We hire out site equipment, and our customers keep asking for something to move pallets of block, plasterboard and pipe where a forklift sinks in or isn't allowed. I want our own machine for the hire fleet: a remote-controlled tracked hauling platform with a flat deck. We'd build 60 a year. We're a small sheet-metal and welding shop, so no moulds or press tools of our own.

It has to carry 1,814 kg. A 48 x 40 inch pallet (1,219 x 1,016 mm) must sit on the deck either way round, with the load surface no higher than 610 mm. It has to pass a 1.4 m gate and park in a 1.9 m bay. Some loads are 2.4 m long, and those shouldn't hang out unsupported by more than 150 mm at each end. Keep the machine under 750 kg for our trailer. Loaded, it should do at least 2.5 km/h on level soil, climb a 12 % slope and hold there, and turn on the spot, on concrete too. Give it 70 mm of clearance over rubble. The gear to tie a load down should live on the machine.

It works in mud and rain but also inside buildings, so no exhaust. A shift is 8 hours: it drives about 40 % of that, out loaded and back empty. The operator walks beside it. There must be a stop on the machine and one on the remote, a lost radio link has to stop it as well, and none of that may depend on software. If it dies with a load on, we need to be able to tow it out. Tracks and sprockets wear, so the yard must be able to change them from outside without opening up the electrics.

---

**What the site does to the machine**

The machine's parts add up to about 640 kg, so 2,454 kg laden, or 24.1 kN. Four cases size it:
- Bumps: 2 g, or 24.1 kN on each track.
- A pallet foot: a quarter of the payload, 4.45 kN, on one spot.
- Traction: rolling resistance on soil taken as 10 % of the weight.
- A push against a wall at the drives' peak.

**Getting a pallet through the gate**

1. **The deck lies over the tracks.** Between them, it would make the machine at least 1,219 + 2 x 180 = 1,579 mm wide, and the gate is 1,400. The track's lugs reach 420 mm at the top, the deck frame starts at 440, and the tread ends at 547.

2. **A closed hull hangs between the tracks.** It is 740 mm wide and holds drives, batteries and electrics out of the mud. Its sides carry ledges, on which the deck stands on twelve bolted feet.

3. **The deck's ends slide out.** A fixed deck for 2.4 m loads must be 2.1 m long and misses the 1.9 m bay. Each end rail draws out 250 mm by hand on two 40 x 70 x 3 tube legs, and a 12 mm pin locks it in steps of 50. With 4.45 kN over one leg, 321 mm outside its sleeve, the leg sees 4,450 x 321 / 10,660 = 134 MPa, of 235. Its tail presses on the sleeve's 3 mm roof with 4.45 x 321 / 155 = 9.2 kN, which is to be tested.

4. **The deck plate is 6 mm aluminium.** It weighs about 27 kg and two people lift it off; in steel it would be about 79. A pallet foot in mid bay bends it with an estimated 137 MPa, of 193, but a 2 g bump makes that 274, so it must be thicker or more closely supported.

**Turning on the spot**

5. **Each track has its own gearmotor.** One motor with steering brakes can't run the tracks in opposite directions. Reducer, motor and brake are 135 + 165 + 46 = 346 mm long, so the two units fit on one axis across the hull with 36 mm between them.

6. **Torque at each sprocket** (pitch radius 181 mm):

| Case | Needed | Available |
|---|---|---|
| Level soil | 24.1 kN x 0.10 / 2 x 0.181 = 218 N m | 9.5 x 64 x 0.9 = 547 continuous |
| 12 % slope | 24.1 x 0.219 / 2 x 0.181 = 478 N m | 547 continuous |
| Spot turn on concrete | 910 N m, estimated | 1,094 peak |
| Holding on the slope | 24.1 x 0.119 / 2 x 0.181 = 260 N m | brake, 12 x 64 = 768 |

The reducer is rated at 1,200 N m and 1,800 peak. Eight M10 screws clamp sprocket and shaft to it, and hold 8 x 40 kN x 0.15 x 40 mm = 1,920 N m. At peak the track pulls with 1,094 / 0.181 = 6.0 kN, so an outboard flange bearing shares that with the reducer's bearings.

**A shift without an engine**

7. **Four LiFePO4 batteries in series** give 4 x 12.8 x 135 = 6.9 kWh. Driving takes 2.91 kW laden and 0.87 empty, so a shift's mean is about 775 W, and 8 hours use 6.2 kWh. Lead-acid at half discharge would need 12.4 kWh, some 354 kg at 35 Wh/kg against 56, and would bring the machine to about 940 kg.

**Tracks that come off in the yard**

8. **Each track frame is a welded box, bolted on from outside** with six M12 bolts and two dowels. At 2 g the ground's push, 125 mm outside the hull, puts 24.1 x 125 / 229 = 13.2 kN on the three lower bolts. The sprocket stays on the reducer while the frame slides over its shaft, so the hull stays shut.

9. **The idler tensions the track.** Its fork slides back 80 mm from taut on an M20 jack screw, with 27 mm more for a stretched track. Four bolts clamp it to the outer beam. Beams, spine, yoke and fork top are S355, because they take the side thrust of a turn.

10. **Rollers stand in pairs outside the guide horns**, eight on each track. The inner and outer ones have separate spindles, so the idler can run back between their hangers.

**Stopping, towing and tying down**

11. **Stops work through relays.** The red button, the receiver's stop relays and the charge socket's pilot contacts all open a two-channel safety relay. It opens both main contactors and lets both spring-applied brakes close, without software.

12. **A dead machine is released by a T-handle.** Each brake lever needs 130 x sin 8° = 18 mm, and one Bowden cable between them gives both their share of the 36 mm pull. Letting go brakes again. The tow eye is rated at 1,000 kg; 12 % laden takes 5.3 kN.

13. **Two strap winches of 1,513 kg stand in notches of the near edge.** Their hooks take the far edge, and the winch bar is clipped between them.

**How it is made at 60 a year**

- Hull, deck and track frames: laser-cut and folded sheet with sawn tube, welded and powder-coated. Bends and plain blanks need no tooling of their own.
- Shafts, hubs, rollers and spindles: turned. Bearing seats are masked when coating.
- Dowel holes: made after welding, in jigs, since weld pull would move them.
- Deck plate: turret-punched, with raised tread ribs; a supplier whose own tool forms them in 6 mm plate has still to be found.
- Three wells, for stop button, key switch and brake handle: printed in nylon powder; 180 a year don't justify a mould.
- Bought: rubber tracks, gearmotors, brakes, bearings, batteries, controllers, radio, winches, castor.

**Cables**

Motor cables cross the batteries in rings on the battery clamps. Switch and antenna leads run under the deck and enter the hull through sealed sockets. The brake cable hangs in a bow inside, so that its end can follow the far lever.

**Order of assembly**

1. Weld and coat the frames; set the rivet nuts.
2. Build the gearmotors on the bench and bolt them into the hull.
3. Fit drive shafts, sprockets and outboard bearings.
4. Slide on the track frames with rollers and idlers; bolt them up, then the outboard bearings; lever on and tension the tracks.
5. Fit panel and harness, then deck frame, end rails, switches, brake release and castor.
6. Lower the batteries in and clamp them, lead the motor cables through the clamps' rings and connect them, slide the hull cover on, bolt in the deck's middle member.
7. Screw down the deck plate, fit the winches, and test drives, brakes and stops.

**Check against the brief**

- Payload 1,814 kg: met at rest by calculation, missed on a 2 g bump. A pallet foot on a deck corner gives 195 MPa of 235 at rest and 390 on a bump, so the deck's ends must be made stronger, like its plate. The track frames' gussets, at an estimated 225 of 235 on a bump, have too little in hand and need thicker plate or S355; all to be load-tested.
- Pallet: met lengthwise, on a plate of 1,448 x 1,194 mm. Crosswise and centred: missed; its near corners hang 100 mm out over the winch notches, which must be moved clear of them.
- Load surface under 610 mm: met, 547, or 549 over the screw heads.
- Gate 1.4 m: met, 1,268 over strap rolls and brake handle.
- Bay 1.9 m: met, 1,650, or 1,712 with the castor swung outward.
- Long loads: missed. The rails reach far enough, with 125 mm of overhang, but don't yet support every load; drawn out, they are to be load-tested. The rails lie 7 mm below the tread, so stiff lengths need packing, or they hang out (2,400 - 1,448) / 2 = 476 mm past the deck plate. Before release the rails must be raised enough to carry such lengths when drawn out, where play in the sleeves lets them drop another 1.8 x 321 / 155 = 3.7 mm. They then bear the whole load, and a 2 g bump stresses their legs with 2 x 134 = 268 MPa, over the 235 they stand, so legs and sleeves must be made stronger as well. The deck's end has to be worked out anew with them: each sleeve's mouth then presses on it with 4.45 + 9.2 = 13.7 kN, and twice that on a bump, where it is reckoned for 4.45.
- Under 750 kg: 640 estimated; to be weighed.
- Speed: met, 3000 / 64 x 1.14 m = 53 m/min, or 3.2 km/h.
- Slope: met, 478 of 547 N m, and held.
- Spot turn: to be tested on concrete; it exceeds the continuous torque, so only for short turns.
- Clearance 70 mm: met, 81 under the tow eye and 96 under the hull.
- Tie-down gear on board: met.
- No exhaust: met. Mud and rain: seals to be tested.
- 8 hours: met by calculation with new batteries, 6.2 of 6.9 kWh, for the stated duty on level soil. Aged to 80 %, they last 5.5 / 0.775 = 7.1 hours, so they must be larger or be replaced at 90 %. Driving laden without pause gives 6.9 / 2.91 = 2.4 hours.
- Stops without software: met in the machine's own circuits, but missed for the remote and a lost link; the bought receiver, whose stop relays are rated PL d, runs firmware of its own. Will you accept that in a safety-rated radio? The only button is on one corner; elsewhere the operator uses the remote.
- Towing: drag through the reducers to be tested, and someone must hold the handle.
- Track and sprocket change from outside: to be tested. The bolts are reached from there, but the track's horns are 24 mm high and only 20 mm is free between its lugs and the deck frame at the top roller, so the outer top roller has to come off first; its one bolt is reached from outside too.

Weak spots:
- At peak torque, standing on the end wheels alone, the outer beam's skin beside a slide bolt is estimated to yield once. That stays open: the beam needs thicker sheet or a doubler along its slots.
- Taking the batteries out means unloading and lifting the deck plate.

**Long loads can still tip it**

A load on a drawn-out rail alone tips the empty machine at about 640 x 360 / 690 = 334 kg, taking its mass as central. The castor touches only after more than 20° of tilt, and end B has none. Before release each end rail needs a prop to the ground that holds half the payload, 907 kg, on soft soil while the rail is loaded or unloaded; it adds weight, and 110 kg is left for that and all the other changes named above. The size of its foot, its reach to uneven ground and its place while the machine drives have to be worked out. The model doesn't have these props yet, nor any of those other changes: it still has the low rails with the weaker legs and sleeves, and the deck, winch notches, track frames and batteries as they were reckoned here.

design.py (build123d, millimetres) builds the pieces and their assembly, and ends with product, the parts list, where each made piece names the folder of its shop programs. Its other words: bodies: what moves as one, the first standing still; joins: how the copies of a body hold; joints: a tree, each at 0 in the pose drawn; stops: copies that meet at the end of a range; couples: gears, screws, belts and cables; followers: pushed along until they touch; rolls: how it runs on the floor; cables: drawn only; order: each copy with the way it comes from, and how far; show: about six seconds of the product at work; along: threaded on before the wire is fixed; slings: cloth or cord fast to two bodies; carries: the load of its use; yearly: how many are made in a year; spec: the ratings, loads, sizes and flows of such a product; drives: what moves each axis; tools: tool points with their payload. Part 1 of 4:

FILE: design.py
"""Remote-controlled tracked hauling platform: 1,814 kg on a flat deck over two rubber tracks.

x runs from end A (stop button, sprockets) to end B (idlers); the winches are on the near side, -y.
"""
import math
from functools import cache

from build123d import *
from build123d import SkipClean


# ---- Deck frame
DECK_X, DECK_Y = 737, 610  # half length and half width
FRAME_Z, FRAME_H, FRAME_W = 440, 100, 50  # underside; section of tubes and channels
FRAME_TOP, FRAME_MID = FRAME_Z + FRAME_H, FRAME_Z + FRAME_H / 2
TUBE_T = 3
CHANNEL_T, CHANNEL_R = 3, 5
CROSS_X = 283
BAY_X = CROSS_X + FRAME_W / 2  # where an end bay begins
SIDE_Y = 518  # outer face of the side tubes, the back of the winch notches
NOTCH_X0, NOTCH_X1 = 372, 576
CORNER_X = NOTCH_X1 + FRAME_W  # a stake pocket stands between notch and corner
SILL_T, BAR_WEB_Y = 4, 538  # bar channel and hook rail
DRAIN_PITCH, DRAIN_Y, DRAIN_L, DRAIN_W = 216, 22, 70, 8  # as near to the bend as the brake's die allows
FOOT_L, FOOT_W, FOOT_T = 50, 40, 8
FOOT_XS = (BAY_X + FOOT_L / 2, DECK_X - FRAME_W - FOOT_L / 2)
MIDDLE_FOOT_X = FRAME_W / 2 + FOOT_L / 2
MIDDLE_Y = SIDE_Y - FRAME_W - 2  # the middle member is bolted in, and lifts out over the batteries
FOOT_Y = 393
# Stringers in the end bays reach the end channel's web. The inner two stand over the castor; the outer two stand on the ledges, over the hull's sides and
# against the feet, and carry the deck's ends: a quarter of the payload there stresses the channel with 125 MPa, and 195 on a corner
STRINGER_T, STRINGER_H, STRINGER_HEEL = 6, 45, FOOT_XS[1] - FOOT_L / 2
STRINGER_YS = (100, FOOT_Y - (FOOT_W + STRINGER_T) / 2)
STIFFENER_YS = (sum(STRINGER_YS) / 2, SIDE_Y - STRINGER_T / 2)  # in the end channels: between the stringers, and in line with the side tube's outer wall
HOOK_RIB_X = 45  # to each side of a strap's hook
RIVET_D, RIVET_L, RIVET_PLAIN = 9, 15, 6  # M6 rivet nut: hole, length, and the length before its thread

# ---- Deck plate
PLATE_X, PLATE_Y, PLATE_T = 724, 597, 6  # a quarter of the payload on a 100 mm foot, in mid bay, bends it with 137 MPa
PLATE_GAP, PLATE_NOTCH_Y = 6, 508
TREAD_L, TREAD_W, TREAD_H = 30, 7, 1
TREAD_PITCH = 48
DECK_HOLE_D = 8
END_SCREW_X, END_SCREW_YS = 703, (-297, 0, 297)
EDGE_SCREW_Y, CORNER_SCREW_X = 577, 680
BAR_SCREW_XS, HOOK_SCREW_XS = (-345, 0, 345), (-545, -CROSS_X, 0, CROSS_X, 545)
FIELD_SCREW_Y = 280
END_SCREWS = {e: [(e * END_SCREW_X, y) for y in END_SCREW_YS] for e in (-1, 1)}
FIELD_SCREWS = {e: [(e * CROSS_X, s * FIELD_SCREW_Y) for s in (-1, 1)] for e in (-1, 1)}
CORNER_SCREWS = {(e, s): (e * CORNER_SCREW_X, s * EDGE_SCREW_Y) for e in (-1, 1) for s in (-1, 1)}
NEAR_SCREWS, FAR_SCREWS = [(x, -EDGE_SCREW_Y) for x in BAR_SCREW_XS], [(x, EDGE_SCREW_Y) for x in HOOK_SCREW_XS]
DECK_SCREWS = [*END_SCREWS[-1], *END_SCREWS[1], *CORNER_SCREWS.values(), *NEAR_SCREWS, *FAR_SCREWS, *FIELD_SCREWS[-1], *FIELD_SCREWS[1], (0, 0)]

# ---- Sliding end rails: drawn out by hand, and locked by a pin through the bar in their middle
RAIL_X, RAIL_T = 775, 4  # inner face, wall
RAIL_HOLE_D, RAIL_HOLE_Y = 22, 588
STROKE, LOCK_PITCH = 250, 50
LEG_W, LEG_H, LEG_L = 40, 70, RAIL_X - BAY_X  # pushed home, the legs butt on the cross member
SLEEVE_H, SLEEVE_L, SLEEVE_DRAIN_D = 80, DECK_X - CHANNEL_T - CHANNEL_R - BAY_X, 8
LEG_Y, SLEEVE_Z = SIDE_Y - 1.5 * FRAME_W, FRAME_TOP - CHANNEL_T - SLEEVE_H / 2
LEG_Z = SLEEVE_Z - (SLEEVE_H - LEG_H) / 2 + TUBE_T + 0.2  # a leg lies on its sleeve's floor, with two coats of paint between
GLIDE_D, GLIDE_T, GLIDE_STEM_D, GLIDE_X = 22, 2, 8, 16 - LEG_L / 2  # a nylon glide on a leg's tail rides under the sleeve's roof
GLIDE_PRESS = 0.2
LEG_WINDOW, LOCK_WINDOW, WINDOW_Z = 46, 156, 459
RAIL_PAD_L, RAIL_PAD_H, RAIL_PAD_T = 300, 70, 12
CLEVIS_L, CLEVIS_T = 220, 6
CLEVIS_BOLTS = [(x, y) for x in (-92, 92) for y in (-21, 21)]
CLEVIS_X = RAIL_X - RAIL_PAD_T - CLEVIS_T
LUG_W, LUG_T, LUG_REACH, LUG_TOP = 150, 6, 17, SLEEVE_Z + 28
PIN_X, PIN_D, PIN_L, KNOB_D, KNOB_H = CLEVIS_X - LUG_REACH, 12, 60, 26, 12  # the knob stands clear of the deck plate's edge, to lift
LOCK_BAR_W, LOCK_BAR_H, LOCK_BAR_L, LOCK_HOLE_D = 30, 20, CLEVIS_X - BAY_X - 2, 14
LOCK_TUBE_W, LOCK_TUBE_T, LOCK_TUBE_L = 40, 4, 170  # the rail's one close guide sideways
LOCK_BAR_X, LOCK_TUBE_X = CLEVIS_X - LOCK_BAR_L / 2, CLEVIS_X - 1 - LOCK_TUBE_L / 2
RAIL_STOP_X = LOCK_TUBE_X - LOCK_TUBE_L / 2 - STROKE - 8  # the head of an M10 screw in the bar's tail meets the tube
BRIDGE_X, BRIDGE_L, BRIDGE_T = 660, 130, 6

# ---- Stop button, and like wells in the far corners for the key switch and the brake release
STOP_X = -676
WELLS = {"stop": (-1, -1), "key": (1, 1), "release": (-1, 1)}  # end, side
BEZEL_L, BEZEL_H, BEZEL_T = 100, 94, 3
RECESS_L, RECESS_H, RECESS_D = 68, 64, 25  # the mushroom stands proud by its travel, so that a flat palm works it
BEZEL_SCREWS = [(x, y) for x in (-42, 42) for y in (-37, 37)]
STOP_TRAVEL = 5
# The brake release is pulled from beside the machine, and springs back when it is let go
RELEASE_STROKE, RELEASE_TAIL, RELEASE_OUTLET, RELEASE_ROD_D, GRIP_L, GRIP_D, GRIP_Z = 36, 58, 52, 8, 56, 10, 25

# ---- Winches, straps and bar
STRAP_XS, STRAP_W, STRAP_T = (-470, 484), 50, 1.5
DRUM_Y, DRUM_Z, DRUM_D, ROLL_R, ROLL_TURNS = 596, 471, 38, 54, 20
WINCH_PAD_X, WINCH_PAD_L, WINCH_PAD_H, WINCH_PAD_T = -5, 166, FRAME_H - 4 * TUBE_T, 12  # a pad is welded into the side tube's corners
CROSS_HOLE_X, CROSS_HOLE_D = 64, 22  # two holes in the drum's collar give the bar a bite every quarter turn
WINCH_BOLTS = [(e * (CROSS_HOLE_X - WINCH_PAD_X), 29) for e in (-1, 1)]
# The lower two take the pull of a strap that rises over a load: 12 kN each at its working load, and an M12 of class 10.9 breaks at 70.
# They are sunk, clear of the bar's tip, and the right one is driven through a cross hole
WINCH_SUNK = [(x, DRUM_Z - FRAME_MID) for x, _ in WINCH_BOLTS]
WINCH_BASE_T, WINCH_CHEEK_X, WINCH_CHEEK_T, WINCH_ROOT_R = 10, 31, 8, 5
RATCHET_X, RATCHET_T, RATCHET_TEETH, RATCHET_ROOT, RATCHET_TIP = 40, 8, 13, 36, 44
PAWL_AT, CHEEK_HOLE, CHEEK_HOLE_D = (46, 46), (46, 38), 8  # the pawl's pivot, and a spare hole in the other cheek: inboard of and above the drum's axis
HOOK_W, HOOK_T, HOOK_TOP = 70, 5, 570
BAR_Y, BAR_Z, BAR_D, BAR_X0, BAR_X1, BAR_BEND = 584, FRAME_MID, 28, -255, 345, 19
CLIP_X, CLIP_SCREW_Z = 212, 35

# ---- Castor under end A
CASTOR_X, CASTOR_TRAIL, CASTOR_Z, CASTOR_R, CASTOR_W = -715, 50, 283, 122, 76
CASTOR_PAD_L, CASTOR_PAD_W, CASTOR_PAD_T, CASTOR_PLATE_W = 100, 220, 8, 170
CASTOR_BOLTS = [(x, y) for x in (-36, 36) for y in (-70, 70)]

# ---- Tracks: 180 x 60 x 44 rubber track with steel core bars. u is measured outward from a track's middle.
TRACK_Y, TRACK_W, TRACK_PITCH, TRACK_LINKS = 495, 180, 60, 44
TEETH, ROOT_R, TIP_R, DISC_T = 19, 166, 183, 12
TOOTH_ROOT_ANGLE, TOOTH_TIP_W = 8, 14
CORE_BAR_L, CORE_BAR_W = 28, 24
SPROCKET_X, WHEEL_Z = -390, 205
IDLER_X = SPROCKET_X + (TRACK_LINKS - TEETH) * TRACK_PITCH / 2
RUN_R, CARCASS_T, HORN_H = 175, 14, 24  # the inner running face, and what stands on it
RIDGE_U, RIDGE_W, RIDGE_H, SEAM_W, SEAM_DEPTH = 10, 23, 2, 1.5, 0.5  # a ridge under each row of horns, and a mould seam across each link
PITCH_R = TEETH * TRACK_PITCH / (2 * math.pi)

# ---- Rollers
ROLLER_R, ROLLER_U, ROLLER_L = 47, 35, 47
ROLLER_X, ROLLER_STEP, ROLLER_Z = 42, 132, WHEEL_Z - RUN_R + ROLLER_R
TOP_ROLLER_X, TOP_ROLLER_Z = -20, 343
ROLLER_AXES = [*[(ROLLER_X + k * ROLLER_STEP, ROLLER_Z) for k in (-1, 0, 1)], (TOP_ROLLER_X, TOP_ROLLER_Z)]
BEARING_D, BEARING_OD, BEARING_W = 25, 52, 15  # 6205-2RS
SEAT_D, SEAT_Z, WEB_D, WEB_W = BEARING_OD - 0.02, 2, 44, 10  # seat N7; the web lies between the bearings
FACE_D, FACE_DEPTH = 76, 5
# A spindle's spigot lies in an open saddle, and is welded in the grooves at both sides and behind. Its hanger ends flush with it, 11 mm clear of
# the track's horns, and its collar stands outside their line
HANGER_U, HANGER_T, SADDLE_W = 32, 12, 56
COLLAR_D, SPIGOT_D, SPIGOT_L = 32, 24, 9
SPINDLE_COLLAR = ROLLER_U + SEAT_Z - HANGER_U
STACK_L = 2 * BEARING_W + WEB_W
CAP_D, CAP_L, CAP_BOSS, CAP_BORE = 54, 12, 1.5, 10.5

# ---- Track frames
BEAM_U, BEAM_Z0, BEAM_Z1, BEAM_T = 95, 137, 271, 5
BEAM_R = 1.5 * BEAM_T  # inside the bends: the beams carry the idler's side thrust and are S355 of cold-forming quality
BEAM_X0, BEAM_X1, BEAM_FLANGE, BEAM_LIP = -471, 267, 80, 26
BOX_X0, BOX_X1, FLOOR_X1, FLOOR_T, FLOOR_SLOT_W = -203, 100, 240, 8, 20  # the closed middle of the frame
SLIDE_BOLTS = [(x, WHEEL_Z + z) for x in (67, 220) for z in (-28, 28)]
GUIDE_BOLTS = [(x, WHEEL_Z) for x in (30, 195)]  # in the inner beam, at mid height, and one to each side of the gusset over their whole travel
SLIDE_BACK, SLIDE_ON, SLOT_W = 80, 27, 13
SHAFT_HOLE_D, UNIT_SPAN = 50, 130  # UCFL207 flange unit: bore 35, two holes 130 apart
UNIT_H, UNIT_RING, UNIT_FLANGE = 44.4, 42.9, 16
UNIT_HOLE_D = 16.5  # in the beam: the sprocket's bearing takes its place from the shaft, and is bolted up last
ACCESS_X, ACCESS_L, ACCESS_H, ACCESS_T = -192, 238, 94, 3
ACCESS_SCREWS = [(x, y) for x in (-106, 106) for y in (-36, 36)]
JACK_WINDOW = (-133, 40, 80)  # middle, length, height: a spanner swings a sixth of a turn in it
GUSSET_XS, GUSSET_T, GUSSET_TOE, GUSSET_TOP = (-195, -143, 86), 6, 566, 368
GUSSET_FOOT, GUSSET_GRIP = 108, 42  # a gusset's lower edge, and its reach under the inner beam and the floor
RIB_X, RIB_T, RIB_TOP = 130, 8, 188  # a rib across the mount bolt from the idler's gusset shares its load; the guide bolt passes over it
STRUT_L, STRUT_SINK = 165, 4
BRACKET_W = 100
HULL_Y = 370  # outer face of the hull
MOUNT_T, MOUNT_X0, MOUNT_X1, MOUNT_Z0, MOUNT_Z1 = 10, BOX_X0, 154, 105, 376
MOUNT_GAP_X0, MOUNT_GAP_X1, MOUNT_GAP_Z = -93, 46, 162
SOCKET_WAY = 28  # the mount bolts are driven from outside: over the beams, and under them through notches in the hangers
MOUNT_BOLTS = [*[(x, BEAM_Z0 - SOCKET_WAY / 2) for x in (-172, ROLLER_X - ROLLER_STEP / 2, ROLLER_X + ROLLER_STEP / 2)], *[(x, 352) for x in (-115, 64, 130)]]
DOWELS, DOWEL_D, DOWEL_L = [(-180, 230), (125, 315)], 12, 20  # their holes are jigged after welding, from the drive shaft's axis

# ---- Idler fork and jack screw. The fork is clamped to the outer beam alone, and guided in the inner one by bushes that are never slackened.
FORK_GAP, CHEEK_T, CHEEK_H, CHEEK_X0, NOSE_R = 4, 12, 106, -28, 25  # flat cheeks, thick enough to tap and countersink
FORK_U, FORK_MID = BEAM_U - BEAM_T, FORK_GAP / 2
FORK_TOP_W, FORK_SLOT_X = 168, 178
BUSH_D, BUSH_L = 18, FORK_GAP + BEAM_T + 2
YOKE_X, YOKE_T = -14, 20
JACK_X, JACK_U, JACK_PLATE_T = -140, 50, 10  # thrust face of the jack plate; the screw lies near its window
JACK_D, JACK_PITCH, JACK_L, JACK_AF, JACK_HEAD = 20, 2.5, 170, 30, 14
JACK_PILOT_D, JACK_PILOT_L, JACK_GROOVE_D = 14.8, 16, 12

# ---- Hubs and shafts
HUB_U0, HUB_U = -20, FORK_U - CHEEK_T - UNIT_H
HUB_D, HUB_FLANGE_D, HUB_FLANGE_T, HUB_PCD, HUB_SCREWS = 50, 100, 14, 80, 8  # pilot, flange and screws as on the reducer's output flange
JOURNAL_D, FIT = 35, 0.02  # a fit's clearance comes off the shaft
OUTPUT_U, OUTPUT_PILOT_L, OUTPUT_TAP = -111, 6, 20  # the face of that flange
SHAFT_POCKET_D, SHAFT_POCKET_L = 45, 90  # lightens the drive shaft's drum
IDLER_COLLAR_D, IDLER_COLLAR_L = 44, 6
RING_U = BEAM_U - BEAM_T - UNIT_H  # inner end of the outboard bearing's ring
SHAFT_FLOAT = 2  # at each end of that ring: it finds its place before its set screws are tightened, and the reducer's bearings take a turn's side thrust
SHOULDER_U, SHAFT_U1 = RING_U - SHAFT_FLOAT, RING_U + UNIT_RING + SHAFT_FLOAT
END_GAP = 0.5  # idler shafts and spindles end short of their stacks, so that the end bolts clamp
IDLER_SHAFT_U = HUB_U + UNIT_RING - END_GAP
END_WASHER_D, END_WASHER_T, END_TAP = 44, 5, 25

# ---- Hull
HULL_T, TUB_T, TUB_R = 5, 3, 3
HULL_IN = HULL_Y - HULL_T
TUB_X, TUB_Z0, TUB_Z1, TUB_CHAMFER, TUB_LIP = 500, 104, 424, 61, 30  # the floor lies 5 under the corners of the lower weld nuts
WELD_NUT_H, WELD_NUT_COLLAR_D, WELD_NUT_COLLAR_H, WELD_NUT_HOLE_D = 10, 14.7, 1.4, 14.9  # DIN 929 M12: its collar centres it in the hole
LEDGE_W, LEDGE_T, LEDGE_X = 50, 10, 690
HULL_NOSE = [(447, 96), (560, 181), (592, 221), (660, FRAME_Z - LEDGE_T)]
STRIP_W, GASKET_T, COVER_T = 26, 2.4, 3
RIVET_HEAD_D, RIVET_HEAD_T = 13, 1.6  # the cover is screwed down on its rivet nuts' heads, which squeeze the foam by a third
COVER_X, COVER_Y = 494, HULL_IN - 1.5
STRIP_SCREW_XS, LIP_SCREW_YS = (-400, -240, -80, 80, 240, 400), (-255, -85, 85, 255)
STRIP_Y, LIP_X = HULL_IN - STRIP_W / 2, TUB_X - TUB_LIP + 12
COVER_SCREWS = [*[(x, s * STRIP_Y) for x in STRIP_SCREW_XS for s in (-1, 1)], *[(e * LIP_X, y) for e in (-1, 1) for y in LIP_SCREW_YS]]
RING_D, RING_T, RING_SPIGOT_D, RING_SPIGOT_L, RING_BORE, RING_PCD = 204, 12, 166, 6, 125.2, 145  # the ring laps over the floor's edge
SOCKET_Z, SOCKET_D = 385, 16
SWITCH_SOCKET_Y, ANTENNA_SOCKET_Y = 250, 285  # in both end walls
GLAND_Y, GLAND_Z = 200, 375  # for the brake release's cable, in the wall at end A
# Bought units in the wall at end B, which are reached under the deck's overhang with the load on: y
WALL_UNITS = {"Isolator": 90, "Charge socket": 220, "Auxiliary fuses": -5}
WALL_UNIT_Z, WALL_UNIT_D, WALL_UNIT_SCREW = 335, 44, 32
VENT_D, VENT_BORE, VENTS = 75, 66, {-1: (150, 280), 1: (-130, 355)}  # cooling air: in over the motors at end A, out through a fan at end B
TOW_PAD_L, TOW_PAD_W, TOW_PAD_T, TOW_HOLE_D = 64, 160, 8, 17
LEDGE_GUIDE_Y = 378  # rings under the ledges carry the cables from the deck's corners

# ---- Gearmotors
REDUCER_L, REDUCER_D, REDUCER_PILOT, RATIO = 135, 176, 125, 64
MOTOR_L, MOTOR_W, MOTOR_PCD, MOTOR_PILOT, MOTOR_FLANGE = 165, 142, 165, 130, 14
BRAKE_L, BRAKE_D, BRAKE_PCD = 46, 110, 90
LEVER_Z, LEVER_L, LEVER_SWING = 30, 130, 8  # a brake's hand release: each takes half of the handle's stroke
REDUCER_Y = HULL_Y - RING_SPIGOT_L
COUPLING_Z, COUPLING_D, COUPLING_AF, COUPLING_L, COUPLING_SLIT = 114, 50, 34, 20, 2  # the reducer's clamping hub on the motor's shaft
COUPLING_SCREW_X, COUPLING_SEAT, COUPLING_ROOM_D = 17, 9, 60
PORT_D, PORT_BOSS_D, PORT_PLUG_L = 25, 34, 10  # a straight driver reaches that hub's screw through it
TAIL_D, TAIL_L, TAIL_SHOULDER, BRAKE_HUB_L = 15, 21, 2, 18  # the brake's hub slides onto the motor's tail
KEY_W, KEY_L, KEY_SEAT, KEYWAY = 5, 14, 3, 2.3  # DIN 6885 A, with its depths in shaft and hub
CIRCLIP_GROOVE_D, CIRCLIP_GROOVE_W, CIRCLIP_T, BRAKE_HUB_PLAY = 14.3, 1.1, 1, 0.2  # DIN 471 for a shaft of 15

# ---- Batteries and electrical panel
BATTERY_L, BATTERY_W, BATTERY_H, BATTERY_X, POST_X, POST_H = 306, 168, 211, -8, 120, 26
BATTERY_PLAY = 0.75  # all round: each battery has a pocket of its own, which takes a moulded case 1.5 over size
STOP_BAR_L, STOP_BAR_W, STOP_BAR_T = 246, 40, 4
BATTERY_PITCH = BATTERY_W + 2 * BATTERY_PLAY + STOP_BAR_T
PAD_T, PAD_SQUEEZE = 12, 4  # foam under the clamps takes up the batteries' height
FLOOR_Z = TUB_Z0 + TUB_T
BULKHEAD_T, BULKHEAD_LIP, BULKHEAD_X = 4, 36, BATTERY_L / 2 + BATTERY_PLAY
BULKHEAD_TOP = FLOOR_Z + BATTERY_H + PAD_T - PAD_SQUEEZE
COPE_R = 36  # in a bulkhead's lower corners: the floor's seam and a weld nut pass under it
CLAMP_W, CLAMP_T, CLAMP_BOLT_X, GUIDE_X, GUIDE_Z = 50, 6, BULKHEAD_X + 23, 60, 373
PANEL_X, PANEL_L, PANEL_W, PANEL_Z, PANEL_T = 330, 276, 660, 175, 6
BEARER_W, BEARER_T = 30, 8
PANEL_BOLTS = [(x, y) for x in (-120, 120) for y in (-315, 315)]
# Bought units on the panel: length, width, height, screw holes, and their places (x, y from the panel's middle, turn)
UNITS = {
    "Motor controller": (160, 120, 56, [(x, y) for x in (-88, 88) for y in (-45, 45)], [(0, -235, 0), (0, 235, 0)]),
    "Main fuse": (100, 32, 32, [(-58, 0), (58, 0)], [(-115, 90, 90)]),
    "Minus busbar": (100, 26, 22, [(-58, 0), (58, 0)], [(-115, -90, 90)]),
    "Contactor": (62, 52, 85, [(-39, 0), (39, 0)], [(-20, 115, 180), (80, 115, 180)]),
    "Converter": (76, 74, 32, [(-46, 0), (46, 0)], [(82, 35, 0)]),
    "Safety relay": (84, 30, 80, [(-50, 0), (50, 0)], [(-32, 25, 0)]),
    "Receiver": (110, 66, 44, [(-63, 0), (63, 0)], [(100, -85, 90)]),
}
BOARD_AT, BOARD_L, BOARD_W, BOARD_R, BOARD_T, STANDOFF_H = (-12, -85), 140, 90, 3, 1.6, 10
HEADER_H = 9  # the plugs' headers above the board
BOARD_HOLES = [(x, y) for x in (-65, 0, 65) for y in (-40, 40)]
BOARD_PLUGS = {"stop plus": (-36, 30), "stop minus": (-36, -28), "contactor": (-56, 12), "near brake": (-36, 12), "far brake": (-16, 12),
               "supply": (16, 30), "safety relay": (34, 30), "fan": (54, 28), "near controller": (56, 8), "far controller": (56, -8), "receiver": (54, -26)}

CLEAR = {3: 3.4, 5: 5.5, 6: 6.6, 8: 9, 10: 11, 12: 13.5, 14: 15.5}  # clearance holes
LOW = (Align.CENTER, Align.CENTER, Align.MIN)
HIGH = (Align.CENTER, Align.CENTER, Align.MAX)


# ================================================================ Sketches that several pieces share

def polar(radius, degrees):
    return radius * math.cos(math.radians(degrees)), radius * math.sin(math.radians(degrees))


def bolt_circle(diameter, count, first=0):
    return [polar(diameter / 2, first + 360 * k / count) for k in range(count)]


def outline(corners, radius=0):
    """A closed outline through corners, with all of them rounded."""
    with BuildSketch() as sketch:
        with BuildLine():
            Polyline(*corners, close=True)
        make_face()
        if radius:
            fillet(sketch.vertices(), radius)
    return sketch.sketch


def circles(points, diameter):
    with BuildSketch() as sketch:
        with Locations(*points):
            Circle(diameter / 2)
    return sketch.sketch


def tangent(point, centre, radius, side):
    """Where a line from point touches a circle, on its left (1) or right (-1) as seen from the centre."""
    way = Vector(point) - Vector(centre)
    x, y = polar(radius, math.degrees(math.atan2(way.Y, way.X) + side * math.acos(radius / way.length)))
    return centre[0] + x, centre[1] + y


def lobe(right, left, centre, radius):
    """A triangle on the base from right to left, its apex rounded about centre."""
    with BuildSketch() as sketch:
        add(outline([right, tangent(right, centre, radius, 1), tangent(left, centre, radius, -1), left]))
        with Locations(centre):
            Circle(radius)
    return sketch.sketch


def folded(corners, thickness, radius):
    """Section of a folded sheet. The corners are those of its outside, and every bend turns left."""
    points = [Vector(c) for c in corners]
    normals = [Vector(0, 0, 1).cross(b - a).normalized() for a, b in zip(points, points[1:])]
    shifts = [normals[0], *[(a + b) / (1 + a.dot(b)) for a, b in zip(normals, normals[1:])], normals[-1]]
    inside = [p + s * thickness for p, s in zip(points, shifts)]
    with BuildSketch() as sketch:
        with BuildLine():
            FilletPolyline(*points, radius=radius + thickness)
            FilletPolyline(*inside, radius=radius)
            Line(points[0], inside[0])
            Line(points[-1], inside[-1])
        make_face()
    return sketch.sketch


def channel(top, bottom, height, thickness, radius):
    """A channel's section across x: the web's outer face on y = 0, flanges toward +y."""
    return Plane.YZ * folded([(top, height / 2), (0, height / 2), (0, -height / 2), (bottom, -height / 2)], thickness, radius)


def box_tube(width, height, wall):
    """Section of a cold-formed tube, across x."""
    with BuildSketch(Plane.YZ) as sketch:
        RectangleRounded(width, height, 2 * wall)
        RectangleRounded(width - 2 * wall, height - 2 * wall, wall, mode=Mode.SUBTRACT)
    return sketch.sketch


def half_section(corners):
    """Half the section of a round piece about z, from (diameter, z) corners."""
    return Plane.XZ * outline([(d / 2, z) for d, z in corners])


def ring_section(bore, outside, z0, z1, edge=0.5):
    """(diameter, z) corners of a plain ring with broken edges."""
    return [(bore + 2 * edge, z0), (outside - 2 * edge, z0), (outside, z0 + edge), (outside, z1 - edge),
            (outside - 2 * edge, z1), (bore + 2 * edge, z1), (bore, z1 - edge), (bore, z0 + edge)]


# ================================================================ Deck frame

def mitre(x, way):
    """Plan of what a channel's flanges lose at a mitred corner, whose outside lies at x."""
    bend = CHANNEL_T + CHANNEL_R
    return outline([(x, -1), (x - way * bend, -1), (x - way * bend, bend), (x - way * FRAME_W, FRAME_W), (x, FRAME_W)])


MITRE_TAB = FRAME_H / 2 - CHANNEL_T - CHANNEL_R - 2  # half height of the web where it runs past the bends


@cache
def make_end_channel():
    with BuildPart() as part:
        extrude(channel(FRAME_W, FRAME_W, FRAME_H, CHANNEL_T, CHANNEL_R), DECK_Y, both=True)
        for way in (-1, 1):
            for up in (-1, 1):
                extrude(Pos(0, 0, up * MITRE_TAB) * mitre(way * DECK_Y, way), FRAME_H, dir=(0, 0, up), mode=Mode.SUBTRACT)
        # Openings for the rail's legs and its lock run right through the top bend.
        with BuildSketch(Plane.XY.offset(WINDOW_Z - FRAME_MID)):
            with Locations((-LEG_Y, 0), (LEG_Y, 0)):
                Rectangle(LEG_WINDOW, 22)
            Rectangle(LOCK_WINDOW, 22)
        extrude(amount=FRAME_H, mode=Mode.SUBTRACT)
        extrude(circles([(y, DECK_X - END_SCREW_X) for y in END_SCREW_YS], RIVET_D), FRAME_H, mode=Mode.SUBTRACT)
    return part.part


CORNER_SCREW = (CORNER_SCREW_X - DECK_X, DECK_Y - EDGE_SCREW_Y)
STOP_SCREWS = [(-STOP_X - DECK_X + x, z) for x, z in BEZEL_SCREWS]


@cache
def make_corner():
    """Its origin is the frame's corner. Both flanges have a rivet nut's hole: it fits either way up, and an antenna can hang from it."""
    with BuildPart() as part:
        extrude(Pos(-CHANNEL_T, 0) * channel(FRAME_W, FRAME_W, FRAME_H, CHANNEL_T, CHANNEL_R), DECK_X - CORNER_X - CHANNEL_T, dir=(-1, 0, 0))
        for up in (-1, 1):
            extrude(Pos(0, 0, up * MITRE_TAB) * mitre(0, 1), FRAME_H, dir=(0, 0, up), mode=Mode.SUBTRACT)
        extrude(circles([CORNER_SCREW], RIVET_D), FRAME_H, both=True, mode=Mode.SUBTRACT)
    return part.part


@cache
def make_stop_corner():
    corner = make_corner()
    with BuildPart() as part:
        add(corner)
        with BuildSketch(Plane.XZ):
            with Locations((-STOP_X - DECK_X, 0)):
                RectangleRounded(RECESS_L + 2 * BEZEL_T + 1, RECESS_H + 2 * BEZEL_T + 1, 7)
            add(circles(STOP_SCREWS, CLEAR[5]))
        extrude(amount=-CHANNEL_T, mode=Mode.SUBTRACT)
    return part.part


@cache
def make_side_tube():
    with BuildPart() as part:
        extrude(box_tube(FRAME_W, FRAME_H, TUBE_T), DECK_X - FRAME_W, both=True)
    return part.part


CROSS_SCREWS = [(-FIELD_SCREW_Y, 0), (FIELD_SCREW_Y, 0)]


@cache
def make_cross_member():
    with BuildPart() as part:
        extrude(box_tube(FRAME_W, FRAME_H, TUBE_T), SIDE_Y - FRAME_W, both=True)
        extrude(circles(CROSS_SCREWS, RIVET_D), FRAME_H, mode=Mode.SUBTRACT)
    return part.part


@cache
def make_middle_member():
    with BuildPart() as part:
        extrude(box_tube(FRAME_W, FRAME_H, TUBE_T), MIDDLE_Y, both=True)
        extrude(circles([(0, 0)], RIVET_D), FRAME_H, mode=Mode.SUBTRACT)
    return part.part


SLEEVE_DRAIN = (SLEEVE_DRAIN_D + 2 - SLEEVE_L / 2, 0)


@cache
def make_sleeve():
    with BuildPart() as part:
        extrude(box_tube(FRAME_W, SLEEVE_H, TUBE_T), SLEEVE_L / 2, both=True)
        extrude(circles([SLEEVE_DRAIN], SLEEVE_DRAIN_D), -SLEEVE_H, mode=Mode.SUBTRACT)
    return part.part


def channel_nose(mouth):
    """Corners of what fills an end channel, from x = mouth in to its web."""
    web, nose = DECK_X - CHANNEL_T, FRAME_H / 2 - CHANNEL_T - 0.5
    return [(mouth, -nose), (web - CHANNEL_R, -nose), (web, CHANNEL_R - nose), (web, nose - CHANNEL_R), (web - CHANNEL_R, nose), (mouth, nose)]


@cache
def make_stringer():
    """Stands on edge, from a cross member right into the end channel."""
    top, mouth = FRAME_H / 2, DECK_X - FRAME_W - 0.5
    with BuildPart() as part:
        extrude(outline([(BAY_X, top), (BAY_X, top - STRINGER_H), (STRINGER_HEEL, -top), (mouth, -top), *channel_nose(mouth), (mouth, top)]), STRINGER_T / 2, both=True)
    return part.part


@cache
def make_end_stiffener():
    with BuildPart() as part:
        extrude(outline(channel_nose(DECK_X - FRAME_W)), STRINGER_T / 2, both=True)
    return part.part


@cache
def make_stake_pocket():
    with BuildPart() as part:
        extrude(box_tube(FRAME_W, FRAME_W, TUBE_T), FRAME_H / 2, both=True)
    return part.part


@cache
def make_notch_cheek():
    with BuildPart() as part:
        with BuildSketch():
            RectangleRounded(DECK_Y - FRAME_W - SIDE_Y, FRAME_H, 2)
        extrude(amount=SILL_T / 2, both=True)
    return part.part


BAR_CHANNEL_SCREWS = [(x, EDGE_SCREW_Y - BAR_WEB_Y) for x in BAR_SCREW_XS]
CLIP_SCREWS = [(e * CLIP_X, BAR_Z - FRAME_MID + up * CLIP_SCREW_Z) for e in (-1, 1) for up in (-1, 1)]


@cache
def make_bar_channel():
    """Open to the outside; the winch bar is stowed in it."""
    flange = DECK_Y - BAR_WEB_Y
    with BuildPart() as part:
        extrude(channel(flange, flange, FRAME_H, SILL_T, SILL_T), NOTCH_X0 - SILL_T, both=True)
        with BuildSketch():
            with Locations((0, DRAIN_Y)), GridLocations(DRAIN_PITCH, 0, 4, 1):
                SlotOverall(DRAIN_L, DRAIN_W)
        extrude(amount=-FRAME_H, mode=Mode.SUBTRACT)
        extrude(circles(BAR_CHANNEL_SCREWS, RIVET_D), FRAME_H, mode=Mode.SUBTRACT)
        extrude(Plane.XZ * circles(CLIP_SCREWS, RIVET_D), -SILL_T, mode=Mode.SUBTRACT)
    return part.part


@cache
def make_channel_end():
    with BuildPart() as part:
        with BuildSketch():
            RectangleRounded(DECK_Y - SIDE_Y, FRAME_H, 3)
        extrude(amount=SILL_T / 2, both=True)
    return part.part


HOOK_RAIL_SCREWS = [(x, DECK_Y - EDGE_SCREW_Y) for x in HOOK_SCREW_XS]


@cache
def make_hook_rail():
    """The far edge of the deck: an angle whose free lower edge takes the strap hooks"""
    with BuildPart() as part:
        flange = DECK_Y - SIDE_Y + 0.3  # up to the side tube's rounded corner
        extrude(Plane.YZ * folded([(flange, 0), (0, 0), (0, -FRAME_H)], SILL_T, SILL_T), NOTCH_X1, both=True)
        extrude(circles(HOOK_RAIL_SCREWS, RIVET_D), -SILL_T, mode=Mode.SUBTRACT)
    return part.part


HOOK_RIB_W, HOOK_RIB_H = DECK_Y - SILL_T - SIDE_Y, FRAME_H - SILL_T


@cache
def make_hook_rib():
    """Takes a hook's pull from the rail's lower edge into the side tube."""
    with BuildPart() as part:
        with BuildSketch() as sketch:
            Rectangle(HOOK_RIB_W, HOOK_RIB_H)
            chamfer(sketch.vertices(), SILL_T + 1)
        extrude(amount=SILL_T / 2, both=True)
    return part.part


@cache
def make_winch_pad():
    with BuildPart() as part:
        with BuildSketch():
            RectangleRounded(WINCH_PAD_L, WINCH_PAD_H, 4)
            add(circles(WINCH_BOLTS, 10), mode=Mode.SUBTRACT)
            add(circles(WINCH_SUNK, 12), mode=Mode.SUBTRACT)
        extrude(amount=WINCH_PAD_T / 2, both=True)
    return part.part


@cache
def make_deck_foot():
    with BuildPart() as part:
        with BuildSketch():
            RectangleRounded(FOOT_L, FOOT_W, 3)
            Circle(CLEAR[12] / 2, mode=Mode.SUBTRACT)
        extrude(amount=FOOT_T / 2, both=True)
    return part.part


@cache
def make_castor_pad():
    with BuildPart() as part:
        with BuildSketch():
            RectangleRounded(CASTOR_PAD_L, CASTOR_PAD_W, 8)
            add(circles(CASTOR_BOLTS, 8), mode=Mode.SUBTRACT)
        extrude(amount=CASTOR_PAD_T / 2, both=True)
    return part.part


def plate_corners():
    """The deck plate's outline, anticlockwise: notched for the winches and the four stake pockets."""
    pocket_x, pocket_y = CORNER_X + PLATE_GAP, DECK_Y - FRAME_W - PLATE_GAP
    right = [(NOTCH_X0 - PLATE_GAP, -PLATE_Y), (NOTCH_X0 - PLATE_GAP, -PLATE_NOTCH_Y), (NOTCH_X1 + PLATE_GAP, -PLATE_NOTCH_Y),
             (NOTCH_X1 + PLATE_GAP, -pocket_y), (pocket_x, -pocket_y), (pocket_x, -PLATE_Y), (PLATE_X, -PLATE_Y), (PLATE_X, PLATE_Y),
             (pocket_x, PLATE_Y), (pocket_x, pocket_y), (NOTCH_X1 - PLATE_GAP, pocket_y), (NOTCH_X1 - PLATE_GAP, PLATE_Y)]
    return right + [(-x, y) for x, y in reversed(right)]


def tread_ribs():
    """(x, y, angle) of each rib: alternate diagonals, kept clear of the edges and the screw heads."""
    plate, margin = outline(plate_corners()).face(), TREAD_L / 2 + 2
    columns, rows = int(PLATE_X // TREAD_PITCH), int(PLATE_Y // TREAD_PITCH)
    grid = [(i * TREAD_PITCH, j * TREAD_PITCH, 45 if (i + j) % 2 else -45) for i in range(-columns, columns + 1) for j in range(-rows, rows + 1)]
    return [(x, y, angle) for x, y, angle in grid
            if all(math.dist((x, y), screw) > margin + 8 for screw in DECK_SCREWS)
            and all(plate.is_inside((x + a, y + b)) for a in (-margin, margin) for b in (-margin, margin))]


@cache
def make_deck_plate():
    with BuildPart() as rib:
        with BuildSketch():
            Rectangle(TREAD_L + 2 * TREAD_H, TREAD_W + 2 * TREAD_H)
        with BuildSketch(Plane.XY.offset(TREAD_H)):
            Rectangle(TREAD_L, TREAD_W)
        loft()
    with BuildPart() as blank:
        with BuildSketch():
            add(outline(plate_corners()))
            add(circles(DECK_SCREWS, DECK_HOLE_D), mode=Mode.SUBTRACT)
        extrude(amount=PLATE_T)
    # The ribs are raised row by row; each leaves its hollow underneath.
    ribs, rows = tread_ribs(), []
    for x in range(-int(PLATE_X // TREAD_PITCH) * TREAD_PITCH, PLATE_X, TREAD_PITCH):
        hollows = [Location((x, y, 0), angle) * rib.part for at, y, angle in ribs if at == x]
        row = blank.part & Pos(x, 0) * Box(TREAD_PITCH, 2 * DECK_Y, 4 * PLATE_T)
        rows.append(row + [Pos(0, 0, PLATE_T) * h for h in hollows] - hollows if hollows else row)
    with SkipClean():
        return rows[0].fuse(*rows[1:], glue=True)


@cache
def make_stop_bezel():
    """A shallow well that guards a switch against knocks from the side."""
    with BuildPart() as part:
        with BuildSketch():
            RectangleRounded(BEZEL_L, BEZEL_H, 6)
            add(circles(BEZEL_SCREWS, CLEAR[5]), mode=Mode.SUBTRACT)
        extrude(amount=BEZEL_T)
        with BuildSketch():
            RectangleRounded(RECESS_L + 2 * BEZEL_T, RECESS_H + 2 * BEZEL_T, 7)
        extrude(amount=-RECESS_D, taper=4)
        with BuildSketch(Plane.XY.offset(BEZEL_T)):
            RectangleRounded(RECESS_L, RECESS_H, 4)
        extrude(amount=-RECESS_D, taper=4, mode=Mode.SUBTRACT)
        Hole(22.5 / 2)  # IEC 60947-5-1 panel hole, 22 mm
    return part.part


# ================================================================ End rails

@cache
def make_end_rail():
    with BuildPart() as part:
        extrude(box_tube(FRAME_W, FRAME_H, RAIL_T), DECK_Y, both=True)
        with Locations((-RAIL_HOLE_Y, 0), (RAIL_HOLE_Y, 0)):
            Hole(RAIL_HOLE_D / 2)
    return part.part


@cache
def make_rail_leg():
    with BuildPart() as part:
        extrude(box_tube(LEG_W, LEG_H, TUBE_T), LEG_L / 2, both=True)
        extrude(circles([(GLIDE_X, 0)], GLIDE_STEM_D), LEG_H, mode=Mode.SUBTRACT)
    return part.part


@cache
def make_rail_pad():
    with BuildPart() as part:
        with BuildSketch():
            RectangleRounded(RAIL_PAD_L, RAIL_PAD_H, 4)
            add(circles(CLEVIS_BOLTS, 8), mode=Mode.SUBTRACT)
        extrude(amount=RAIL_PAD_T / 2, both=True)
    return part.part


@cache
def make_clevis_plate():
    with BuildPart() as part:
        with BuildSketch():
            RectangleRounded(CLEVIS_L, RAIL_PAD_H, 4)
            add(circles(CLEVIS_BOLTS, CLEAR[8]), mode=Mode.SUBTRACT)
        extrude(amount=CLEVIS_T / 2, both=True)
    return part.part


@cache
def make_lug():
    """Its origin is the pin's axis; it stands on y = -LUG_REACH."""
    with BuildPart() as part:
        with BuildSketch():
            add(lobe((LUG_W / 2, -LUG_REACH), (-LUG_W / 2, -LUG_REACH), (0, 0), LUG_REACH - 2))
            Circle(LOCK_HOLE_D / 2, mode=Mode.SUBTRACT)
        extrude(amount=LUG_T / 2, both=True)
    return part.part


LOCK_HOLES = [(PIN_X - out - LOCK_BAR_X, 0) for out in range(0, STROKE + 1, LOCK_PITCH)]
RAIL_STOP = (RAIL_STOP_X - LOCK_BAR_X, 0)


@cache
def make_lock_bar():
    with BuildPart() as part:
        Box(LOCK_BAR_L, LOCK_BAR_W, LOCK_BAR_H)
        with Locations(*LOCK_HOLES):
            Hole(LOCK_HOLE_D / 2)
        with Locations(RAIL_STOP):
            Hole(5)
    return part.part


TUBE_HOLE, TUBE_HOLE_D = (PIN_X - LOCK_TUBE_X, 0), PIN_D + 0.3


@cache
def make_lock_tube():
    with BuildPart() as part:
        extrude(box_tube(LOCK_TUBE_W, LOCK_TUBE_W, LOCK_TUBE_T), LOCK_TUBE_L / 2, both=True)
        with Locations(TUBE_HOLE):
            Hole(TUBE_HOLE_D / 2)
    return part.part


@cache
def make_lock_bridge():
    """Carries the lock tube between an end bay's stringers."""
    with BuildPart() as part:
        with BuildSketch():
            RectangleRounded(BRIDGE_L, 2 * STRINGER_YS[0] - STRINGER_T, 3)
        extrude(amount=BRIDGE_T / 2, both=True)
    return part.part


# ================================================================ Hull

DOWEL_HOLE_D, DOWEL_SEAT_D = DOWEL_D + 0.1, DOWEL_D - 0.02  # slid into the hull, pressed into the mount plate


@cache
def make_hull_side():
    with BuildPart() as part:
        with BuildSketch():
            add(outline(HULL_NOSE + [(-x, z) for x, z in reversed(HULL_NOSE)], 3))
            add(circles([(SPROCKET_X, WHEEL_Z)], RING_SPIGOT_D + 0.5), mode=Mode.SUBTRACT)
            add(circles(MOUNT_BOLTS, WELD_NUT_HOLE_D), mode=Mode.SUBTRACT)
            add(circles(DOWELS, DOWEL_HOLE_D), mode=Mode.SUBTRACT)
        extrude(amount=HULL_T / 2, both=True)
    return part.part


TOW_AT = (-TUB_X + TUB_CHAMFER / 2, 0, TUB_Z0 + TUB_CHAMFER / 2)
TOW_WAY = Vector(-1, 0, -1).normalized()
LIP_SCREWS = [(e * LIP_X, y) for e in (-1, 1) for y in LIP_SCREW_YS]

@cache
def make_tub():
    right = [(TUB_X - TUB_CHAMFER, TUB_Z0), (TUB_X, TUB_Z0 + TUB_CHAMFER), (TUB_X, TUB_Z1), (TUB_X - TUB_LIP, TUB_Z1)]
    with BuildPart() as part:
        extrude(Plane.XZ * folded([(-x, z) for x, z in reversed(right)] + right, TUB_T, TUB_R), HULL_IN, both=True)
        for e in (-1, 1):
            with BuildSketch(Plane.YZ.offset(e * TUB_X)):
                add(circles([(e * SWITCH_SOCKET_Y, SOCKET_Z), (ANTENNA_SOCKET_Y, SOCKET_Z)], SOCKET_D + 0.5))
                add(circles([VENTS[e]], VENT_D + 0.5))
                if e < 0:
                    add(circles([(GLAND_Y, GLAND_Z)], SOCKET_D + 0.5))
                else:
                    add(circles([(y, WALL_UNIT_Z) for y in WALL_UNITS.values()], WALL_UNIT_D + 1))
                    add(circles([(y + s * WALL_UNIT_SCREW, WALL_UNIT_Z) for y in WALL_UNITS.values() for s in (-1, 1)], CLEAR[5]))
            extrude(amount=-e * TUB_T, mode=Mode.SUBTRACT)
        extrude(Plane(TOW_AT, z_dir=TOW_WAY) * circles([(0, 0)], TOW_HOLE_D), 2 * TUB_T, both=True, mode=Mode.SUBTRACT)
        extrude(Pos(0, 0, TUB_Z1) * circles(LIP_SCREWS, RIVET_D), -TUB_T, mode=Mode.SUBTRACT)
    return part.part


@cache
def make_tow_pad():
    """Spreads the tow eye's pull over the tub's sloping face."""
    with BuildPart() as part:
        with BuildSketch():
            RectangleRounded(TOW_PAD_L, TOW_PAD_W, 6)
            Circle(TOW_HOLE_D / 2, mode=Mode.SUBTRACT)
        extrude(amount=TOW_PAD_T)
    return part.part


BULKHEAD_BOLTS = [(s * BATTERY_PITCH, CLAMP_BOLT_X - BULKHEAD_X) for s in (-1, 1)]


@cache
def make_bulkhead():
    """Ties the hull's sides together between the track mounts, and walls the battery bay."""
    with BuildPart() as part:
        extrude(Plane.YZ * folded([(BULKHEAD_LIP, 0), (0, 0), (0, FLOOR_Z - BULKHEAD_TOP)], BULKHEAD_T, BULKHEAD_T), HULL_IN, both=True)
        extrude(circles(BULKHEAD_BOLTS, RIVET_D), -BULKHEAD_T, mode=Mode.SUBTRACT)
        extrude(Plane.XZ * circles([(s * HULL_IN, FLOOR_Z - BULKHEAD_TOP) for s in (-1, 1)], 2 * COPE_R), -BULKHEAD_T, mode=Mode.SUBTRACT)
    return part.part


STRIP_SCREWS = [(x, 0) for x in STRIP_SCREW_XS]


@cache
def make_cover_strip():
    with BuildPart() as part:
        with BuildSketch():
            Rectangle(2 * (TUB_X - TUB_LIP), STRIP_W)
            add(circles(STRIP_SCREWS, RIVET_D), mode=Mode.SUBTRACT)
        extrude(amount=TUB_T / 2, both=True)
    return part.part


LEDGE_BOLTS = [(e * x, FOOT_Y - HULL_IN - LEDGE_W / 2) for e in (-1, 1) for x in (MIDDLE_FOOT_X, *FOOT_XS)]
LEDGE_GUIDES = [(e * STOP_X, LEDGE_GUIDE_Y - HULL_IN - LEDGE_W / 2) for e in (-1, 1)]


@cache
def make_deck_ledge():
    with BuildPart() as part:
        with BuildSketch():
            Rectangle(2 * LEDGE_X, LEDGE_W)
            add(circles(LEDGE_BOLTS, 10), mode=Mode.SUBTRACT)
            add(circles(LEDGE_GUIDES, 6), mode=Mode.SUBTRACT)
        extrude(amount=LEDGE_T / 2, both=True)
    return part.part


RING_SCREWS = bolt_circle(RING_PCD, 6, 30)


@cache
def make_drive_ring():
    """Welded into the hull's side; its bore takes the reducer's pilot, with room for the pull of the weld."""
    with BuildPart() as part:
        revolve(half_section([(RING_BORE + 2, -RING_SPIGOT_L), (RING_SPIGOT_D - 1, -RING_SPIGOT_L), (RING_SPIGOT_D, 0.5 - RING_SPIGOT_L),
                              (RING_SPIGOT_D, 0), (RING_D, 0), (RING_D, RING_T - 1), (RING_D - 2, RING_T), (RING_BORE, RING_T),
                              (RING_BORE, 1 - RING_SPIGOT_L)]), Axis.Z)
        with Locations(*RING_SCREWS):
            Hole(CLEAR[10] / 2)
    return part.part


@cache
def make_battery_stop():
    with BuildPart() as part:
        with BuildSketch():
            RectangleRounded(STOP_BAR_L, STOP_BAR_W, 2)
        extrude(amount=STOP_BAR_T / 2, both=True)
    return part.part


BEARER_BOLTS = sorted({(y, 0) for _, y in PANEL_BOLTS})


@cache
def make_panel_bearer():
    with BuildPart() as part:
        with BuildSketch():
            Rectangle(2 * HULL_IN, BEARER_W)
            add(circles(BEARER_BOLTS, 8), mode=Mode.SUBTRACT)
        extrude(amount=BEARER_T / 2, both=True)
    return part.part


def unit_screws():
    """The screw holes of all the bought units, on the panel."""
    return [tuple(Vector(x, y) + Vector(hole).rotate(Axis.Z, turn))[:2] for *_, holes, places in UNITS.values() for x, y, turn in places for hole in holes]


STANDOFFS = [(BOARD_AT[0] + x, BOARD_AT[1] + y) for x, y in BOARD_HOLES]


@cache
def make_panel():
    """Carries the electrics, and spreads the controllers' heat into the hull."""
    with BuildPart() as part:
        with BuildSketch():
            RectangleRounded(PANEL_L, PANEL_W, 8)
            add(circles(PANEL_BOLTS, CLEAR[8]), mode=Mode.SUBTRACT)
            add(circles(unit_screws(), 5), mode=Mode.SUBTRACT)
            add(circles(STANDOFFS, 3), mode=Mode.SUBTRACT)
        extrude(amount=PANEL_T / 2, both=True)
    return part.part


@cache
def make_interface_board():
    with BuildPart() as part:
        with BuildSketch():
            RectangleRounded(BOARD_L, BOARD_W, BOARD_R)
            add(circles(BOARD_HOLES, 3.2), mode=Mode.SUBTRACT)
        extrude(amount=BOARD_T)
    return part.part


GUIDE_SCREWS = [(-GUIDE_X, 0), (GUIDE_X, 0)]


@cache
def make_battery_clamp():
    with BuildPart() as part:
        with BuildSketch():
            RectangleRounded(2 * CLAMP_BOLT_X + 28, CLAMP_W, 5)
            add(circles([(-CLAMP_BOLT_X, 0), (CLAMP_BOLT_X, 0)], CLEAR[6]), mode=Mode.SUBTRACT)
            add(circles(GUIDE_SCREWS, 6), mode=Mode.SUBTRACT)
        extrude(amount=CLAMP_T / 2, both=True)
    return part.part


@cache
def make_battery_pad():
    with BuildPart() as part:
        with BuildSketch():
            RectangleRounded(BATTERY_L - 20, CLAMP_W, 3)
        extrude(amount=PAD_T / 2, both=True)
    return part.part


@cache
def make_hull_gasket():
    with BuildPart() as part:
        with BuildSketch():
            RectangleRounded(2 * COVER_X, 2 * COVER_Y, 6)
            RectangleRounded(2 * (TUB_X - TUB_LIP), 2 * (HULL_IN - STRIP_W), 3, mode=Mode.SUBTRACT)
            add(circles(COVER_SCREWS, RIVET_HEAD_D + 0.5), mode=Mode.SUBTRACT)
        extrude(amount=GASKET_T / 2, both=True)
    return part.part


@cache
def make_hull_cover():
    """Slides out under the deck frame, toward end B."""
    with BuildPart() as part:
        with BuildSketch():
            RectangleRounded(2 * COVER_X, 2 * COVER_Y, 6)
            add(circles(COVER_SCREWS, DECK_HOLE_D), mode=Mode.SUBTRACT)
        extrude(amount=COVER_T / 2, both=True)
    return part.part


# ================================================================ Track frames

BEAM_MID = (BEAM_Z0 + BEAM_Z1) / 2
BEAM_SCREWS = [(ACCESS_X + x, WHEEL_Z + z) for x, z in ACCESS_SCREWS]


def slide_slots(bolts, width, overrun):
    with BuildSketch(Plane.XZ) as sketch:
        with Locations(*[(x + (SLIDE_ON - SLIDE_BACK) / 2, z) for x, z in bolts]):
            SlotOverall(SLIDE_BACK + SLIDE_ON + overrun, width)
    return sketch.sketch


@cache
def make_near_outer_beam():
    window_x, window_l, window_h = JACK_WINDOW
    with BuildPart() as part:
        extrude(Pos(BEAM_X0, 0, BEAM_MID) * channel(BEAM_FLANGE, BEAM_LIP, BEAM_Z1 - BEAM_Z0, BEAM_T, BEAM_R), BEAM_X1 - BEAM_X0, dir=(1, 0, 0))
        extrude(slide_slots(SLIDE_BOLTS, SLOT_W, 12), BEAM_T, both=True, mode=Mode.SUBTRACT)
        with BuildSketch(Plane.XZ):
            with Locations((SPROCKET_X, WHEEL_Z)):
                Circle(SHAFT_HOLE_D / 2)
                with GridLocations(UNIT_SPAN, 0, 2, 1):
                    Circle(UNIT_HOLE_D / 2)
            with Locations((window_x, WHEEL_Z)):
                RectangleRounded(window_l, window_h, 8)
            add(circles(BEAM_SCREWS, 5))
        extrude(amount=-BEAM_T, mode=Mode.SUBTRACT)
    return part.part


@cache
def make_far_outer_beam():
    near = make_near_outer_beam()
    with BuildPart() as part:
        mirror(near, Plane.XZ)
    return part.part


@cache
def make_far_inner_beam():
    """The inner half of the frame's box"""
    with BuildPart() as part:
        extrude(Pos(BOX_X0, 0, BEAM_MID) * channel(BEAM_FLANGE, BEAM_LIP, BEAM_Z1 - BEAM_Z0, BEAM_T, BEAM_R), BEAM_X1 - BOX_X0, dir=(1, 0, 0))
        extrude(slide_slots(GUIDE_BOLTS, BUSH_D + 1, BUSH_D + 2), BEAM_T, both=True, mode=Mode.SUBTRACT)
    return part.part


@cache
def make_near_inner_beam():
    far = make_far_inner_beam()
    with BuildPart() as part:
        mirror(far, Plane.XZ)
    return part.part


@cache
def make_spine():
    """Closes the gap between the beams' top flanges."""
    with BuildPart() as part:
        with BuildSketch():
            Rectangle(BOX_X1 - BOX_X0, 2 * (BEAM_U - BEAM_FLANGE))
        extrude(amount=BEAM_T / 2, both=True)
    return part.part


@cache
def make_frame_floor():
    """Lies between the beams' lips; the idler runs back into its slot."""
    half = BEAM_U - BEAM_LIP
    with BuildPart() as part:
        with BuildSketch():
            add(outline([(BOX_X0, -half), (FLOOR_X1, -half), (FLOOR_X1, half), (BOX_X0, half)]))
            with Locations((FLOOR_X1, 0)):
                SlotOverall(2 * (FLOOR_X1 - BOX_X1), FLOOR_SLOT_W, mode=Mode.SUBTRACT)
        extrude(amount=FLOOR_T / 2, both=True)
    return part.part


HANGER_AXES, SADDLE_D = [(k * ROLLER_STEP, 0) for k in (-1, 0, 1)], SPIGOT_D + 0.3


def saddle(foot_w, foot):
    """A lobe from its foot, at y = foot, to the open seat of a spindle at the origin."""
    tip = -math.copysign(SPIGOT_D / 2, foot)
    with BuildSketch() as sketch:
        add(outline([(-foot_w / 2, foot), (-SADDLE_W / 2, tip), (SADDLE_W / 2, tip), (foot_w / 2, foot)][::1 if foot > 0 else -1]))
        with Locations((0, tip)):
            SlotCenterToCenter(SPIGOT_D, SADDLE_D, rotation=90, mode=Mode.SUBTRACT)
    return sketch.sketch


@cache
def make_roller_hanger():
    """Three lobes under the frame. The idler runs back between the two hangers, so each roller has a spindle of its own."""
    top, half, web, bridge = BEAM_Z0 - ROLLER_Z, ROLLER_STEP / 2, 10, SOCKET_WAY + 14
    with BuildPart() as part:
        with BuildSketch():
            with Locations((0, top)):
                Rectangle(3 * ROLLER_STEP, web, align=(Align.CENTER, Align.MAX))
                Rectangle(2 * ROLLER_STEP, bridge, align=(Align.CENTER, Align.MAX))
            with Locations(*HANGER_AXES):
                add(saddle(ROLLER_STEP, top - web))
            with Locations((-half, top), (half, top)):
                SlotOverall(2 * SOCKET_WAY, SOCKET_WAY, rotation=90, mode=Mode.SUBTRACT)
        extrude(amount=-HANGER_T)
    return part.part


@cache
def make_top_bracket():
    with BuildPart() as part:
        extrude(saddle(BRACKET_W, BEAM_Z1 - TOP_ROLLER_Z), HANGER_T, dir=(0, 0, -1))
    return part.part


GUSSET_HEEL = HULL_Y + MOUNT_T
GUSSET_SLOPE = math.degrees(math.atan2(GUSSET_TOP - BEAM_Z1 - 3, GUSSET_TOE - GUSSET_HEEL))


def frame_grip(*upper):
    """A plate across the frame, from the mount plate round under the inner beam, and on through the upper corners. The beam's bends bed in it."""
    inner = TRACK_Y - BEAM_U
    with BuildSketch() as sketch:
        add(outline([(GUSSET_HEEL, GUSSET_FOOT), (inner, GUSSET_FOOT), (inner + GUSSET_GRIP, BEAM_Z0 - 12), (inner + GUSSET_GRIP, BEAM_MID), *upper]))
        with Locations((TRACK_Y, BEAM_MID)):
            RectangleRounded(2 * BEAM_U, BEAM_Z1 - BEAM_Z0, BEAM_R + BEAM_T - 1, mode=Mode.SUBTRACT)
    return sketch.sketch


@cache
def make_gusset():
    """Stands on the beams, and is welded to the inner one over its whole height.
    Laden, 2 g on the idler or on the last roller axle stresses gusset, rib and beams with 225 MPa at most."""
    with BuildPart() as part:
        extrude(frame_grip((GUSSET_TOE, BEAM_Z1), (GUSSET_TOE, BEAM_Z1 + 3), (GUSSET_HEEL, GUSSET_TOP)), GUSSET_T / 2, both=True)
    return part.part


@cache
def make_frame_rib():
    with BuildPart() as part:
        extrude(frame_grip((TRACK_Y - BEAM_U, RIB_TOP), (GUSSET_HEEL, RIB_TOP)), RIB_T / 2, both=True)
    return part.part


@cache
def make_strut_plate():
    with BuildPart() as part:
        with BuildSketch():
            Rectangle(GUSSET_XS[1] - GUSSET_XS[0] - GUSSET_T, STRUT_L)
        extrude(amount=BEAM_T / 2, both=True)
    return part.part


@cache
def make_mount_plate():
    """Bolts the track frame to the hull, and bears on both bulkheads. A guide bolt and the inner rollers pass its gap and its scallops."""
    with BuildPart() as part:
        with BuildSketch():
            add(outline([(MOUNT_X0, MOUNT_Z0), (MOUNT_X1, MOUNT_Z0), (MOUNT_X1, MOUNT_Z1), (MOUNT_GAP_X1, MOUNT_Z1), (MOUNT_GAP_X1, MOUNT_GAP_Z),
                         (MOUNT_GAP_X0, MOUNT_GAP_Z), (MOUNT_GAP_X0, MOUNT_Z1), (MOUNT_X0, MOUNT_Z1)], 6))
            add(circles(ROLLER_AXES[:3], 2 * ROLLER_R + 4), mode=Mode.SUBTRACT)
            add(circles(MOUNT_BOLTS, CLEAR[12]), mode=Mode.SUBTRACT)
            add(circles(DOWELS, DOWEL_SEAT_D), mode=Mode.SUBTRACT)
        extrude(amount=MOUNT_T / 2, both=True)
    return part.part
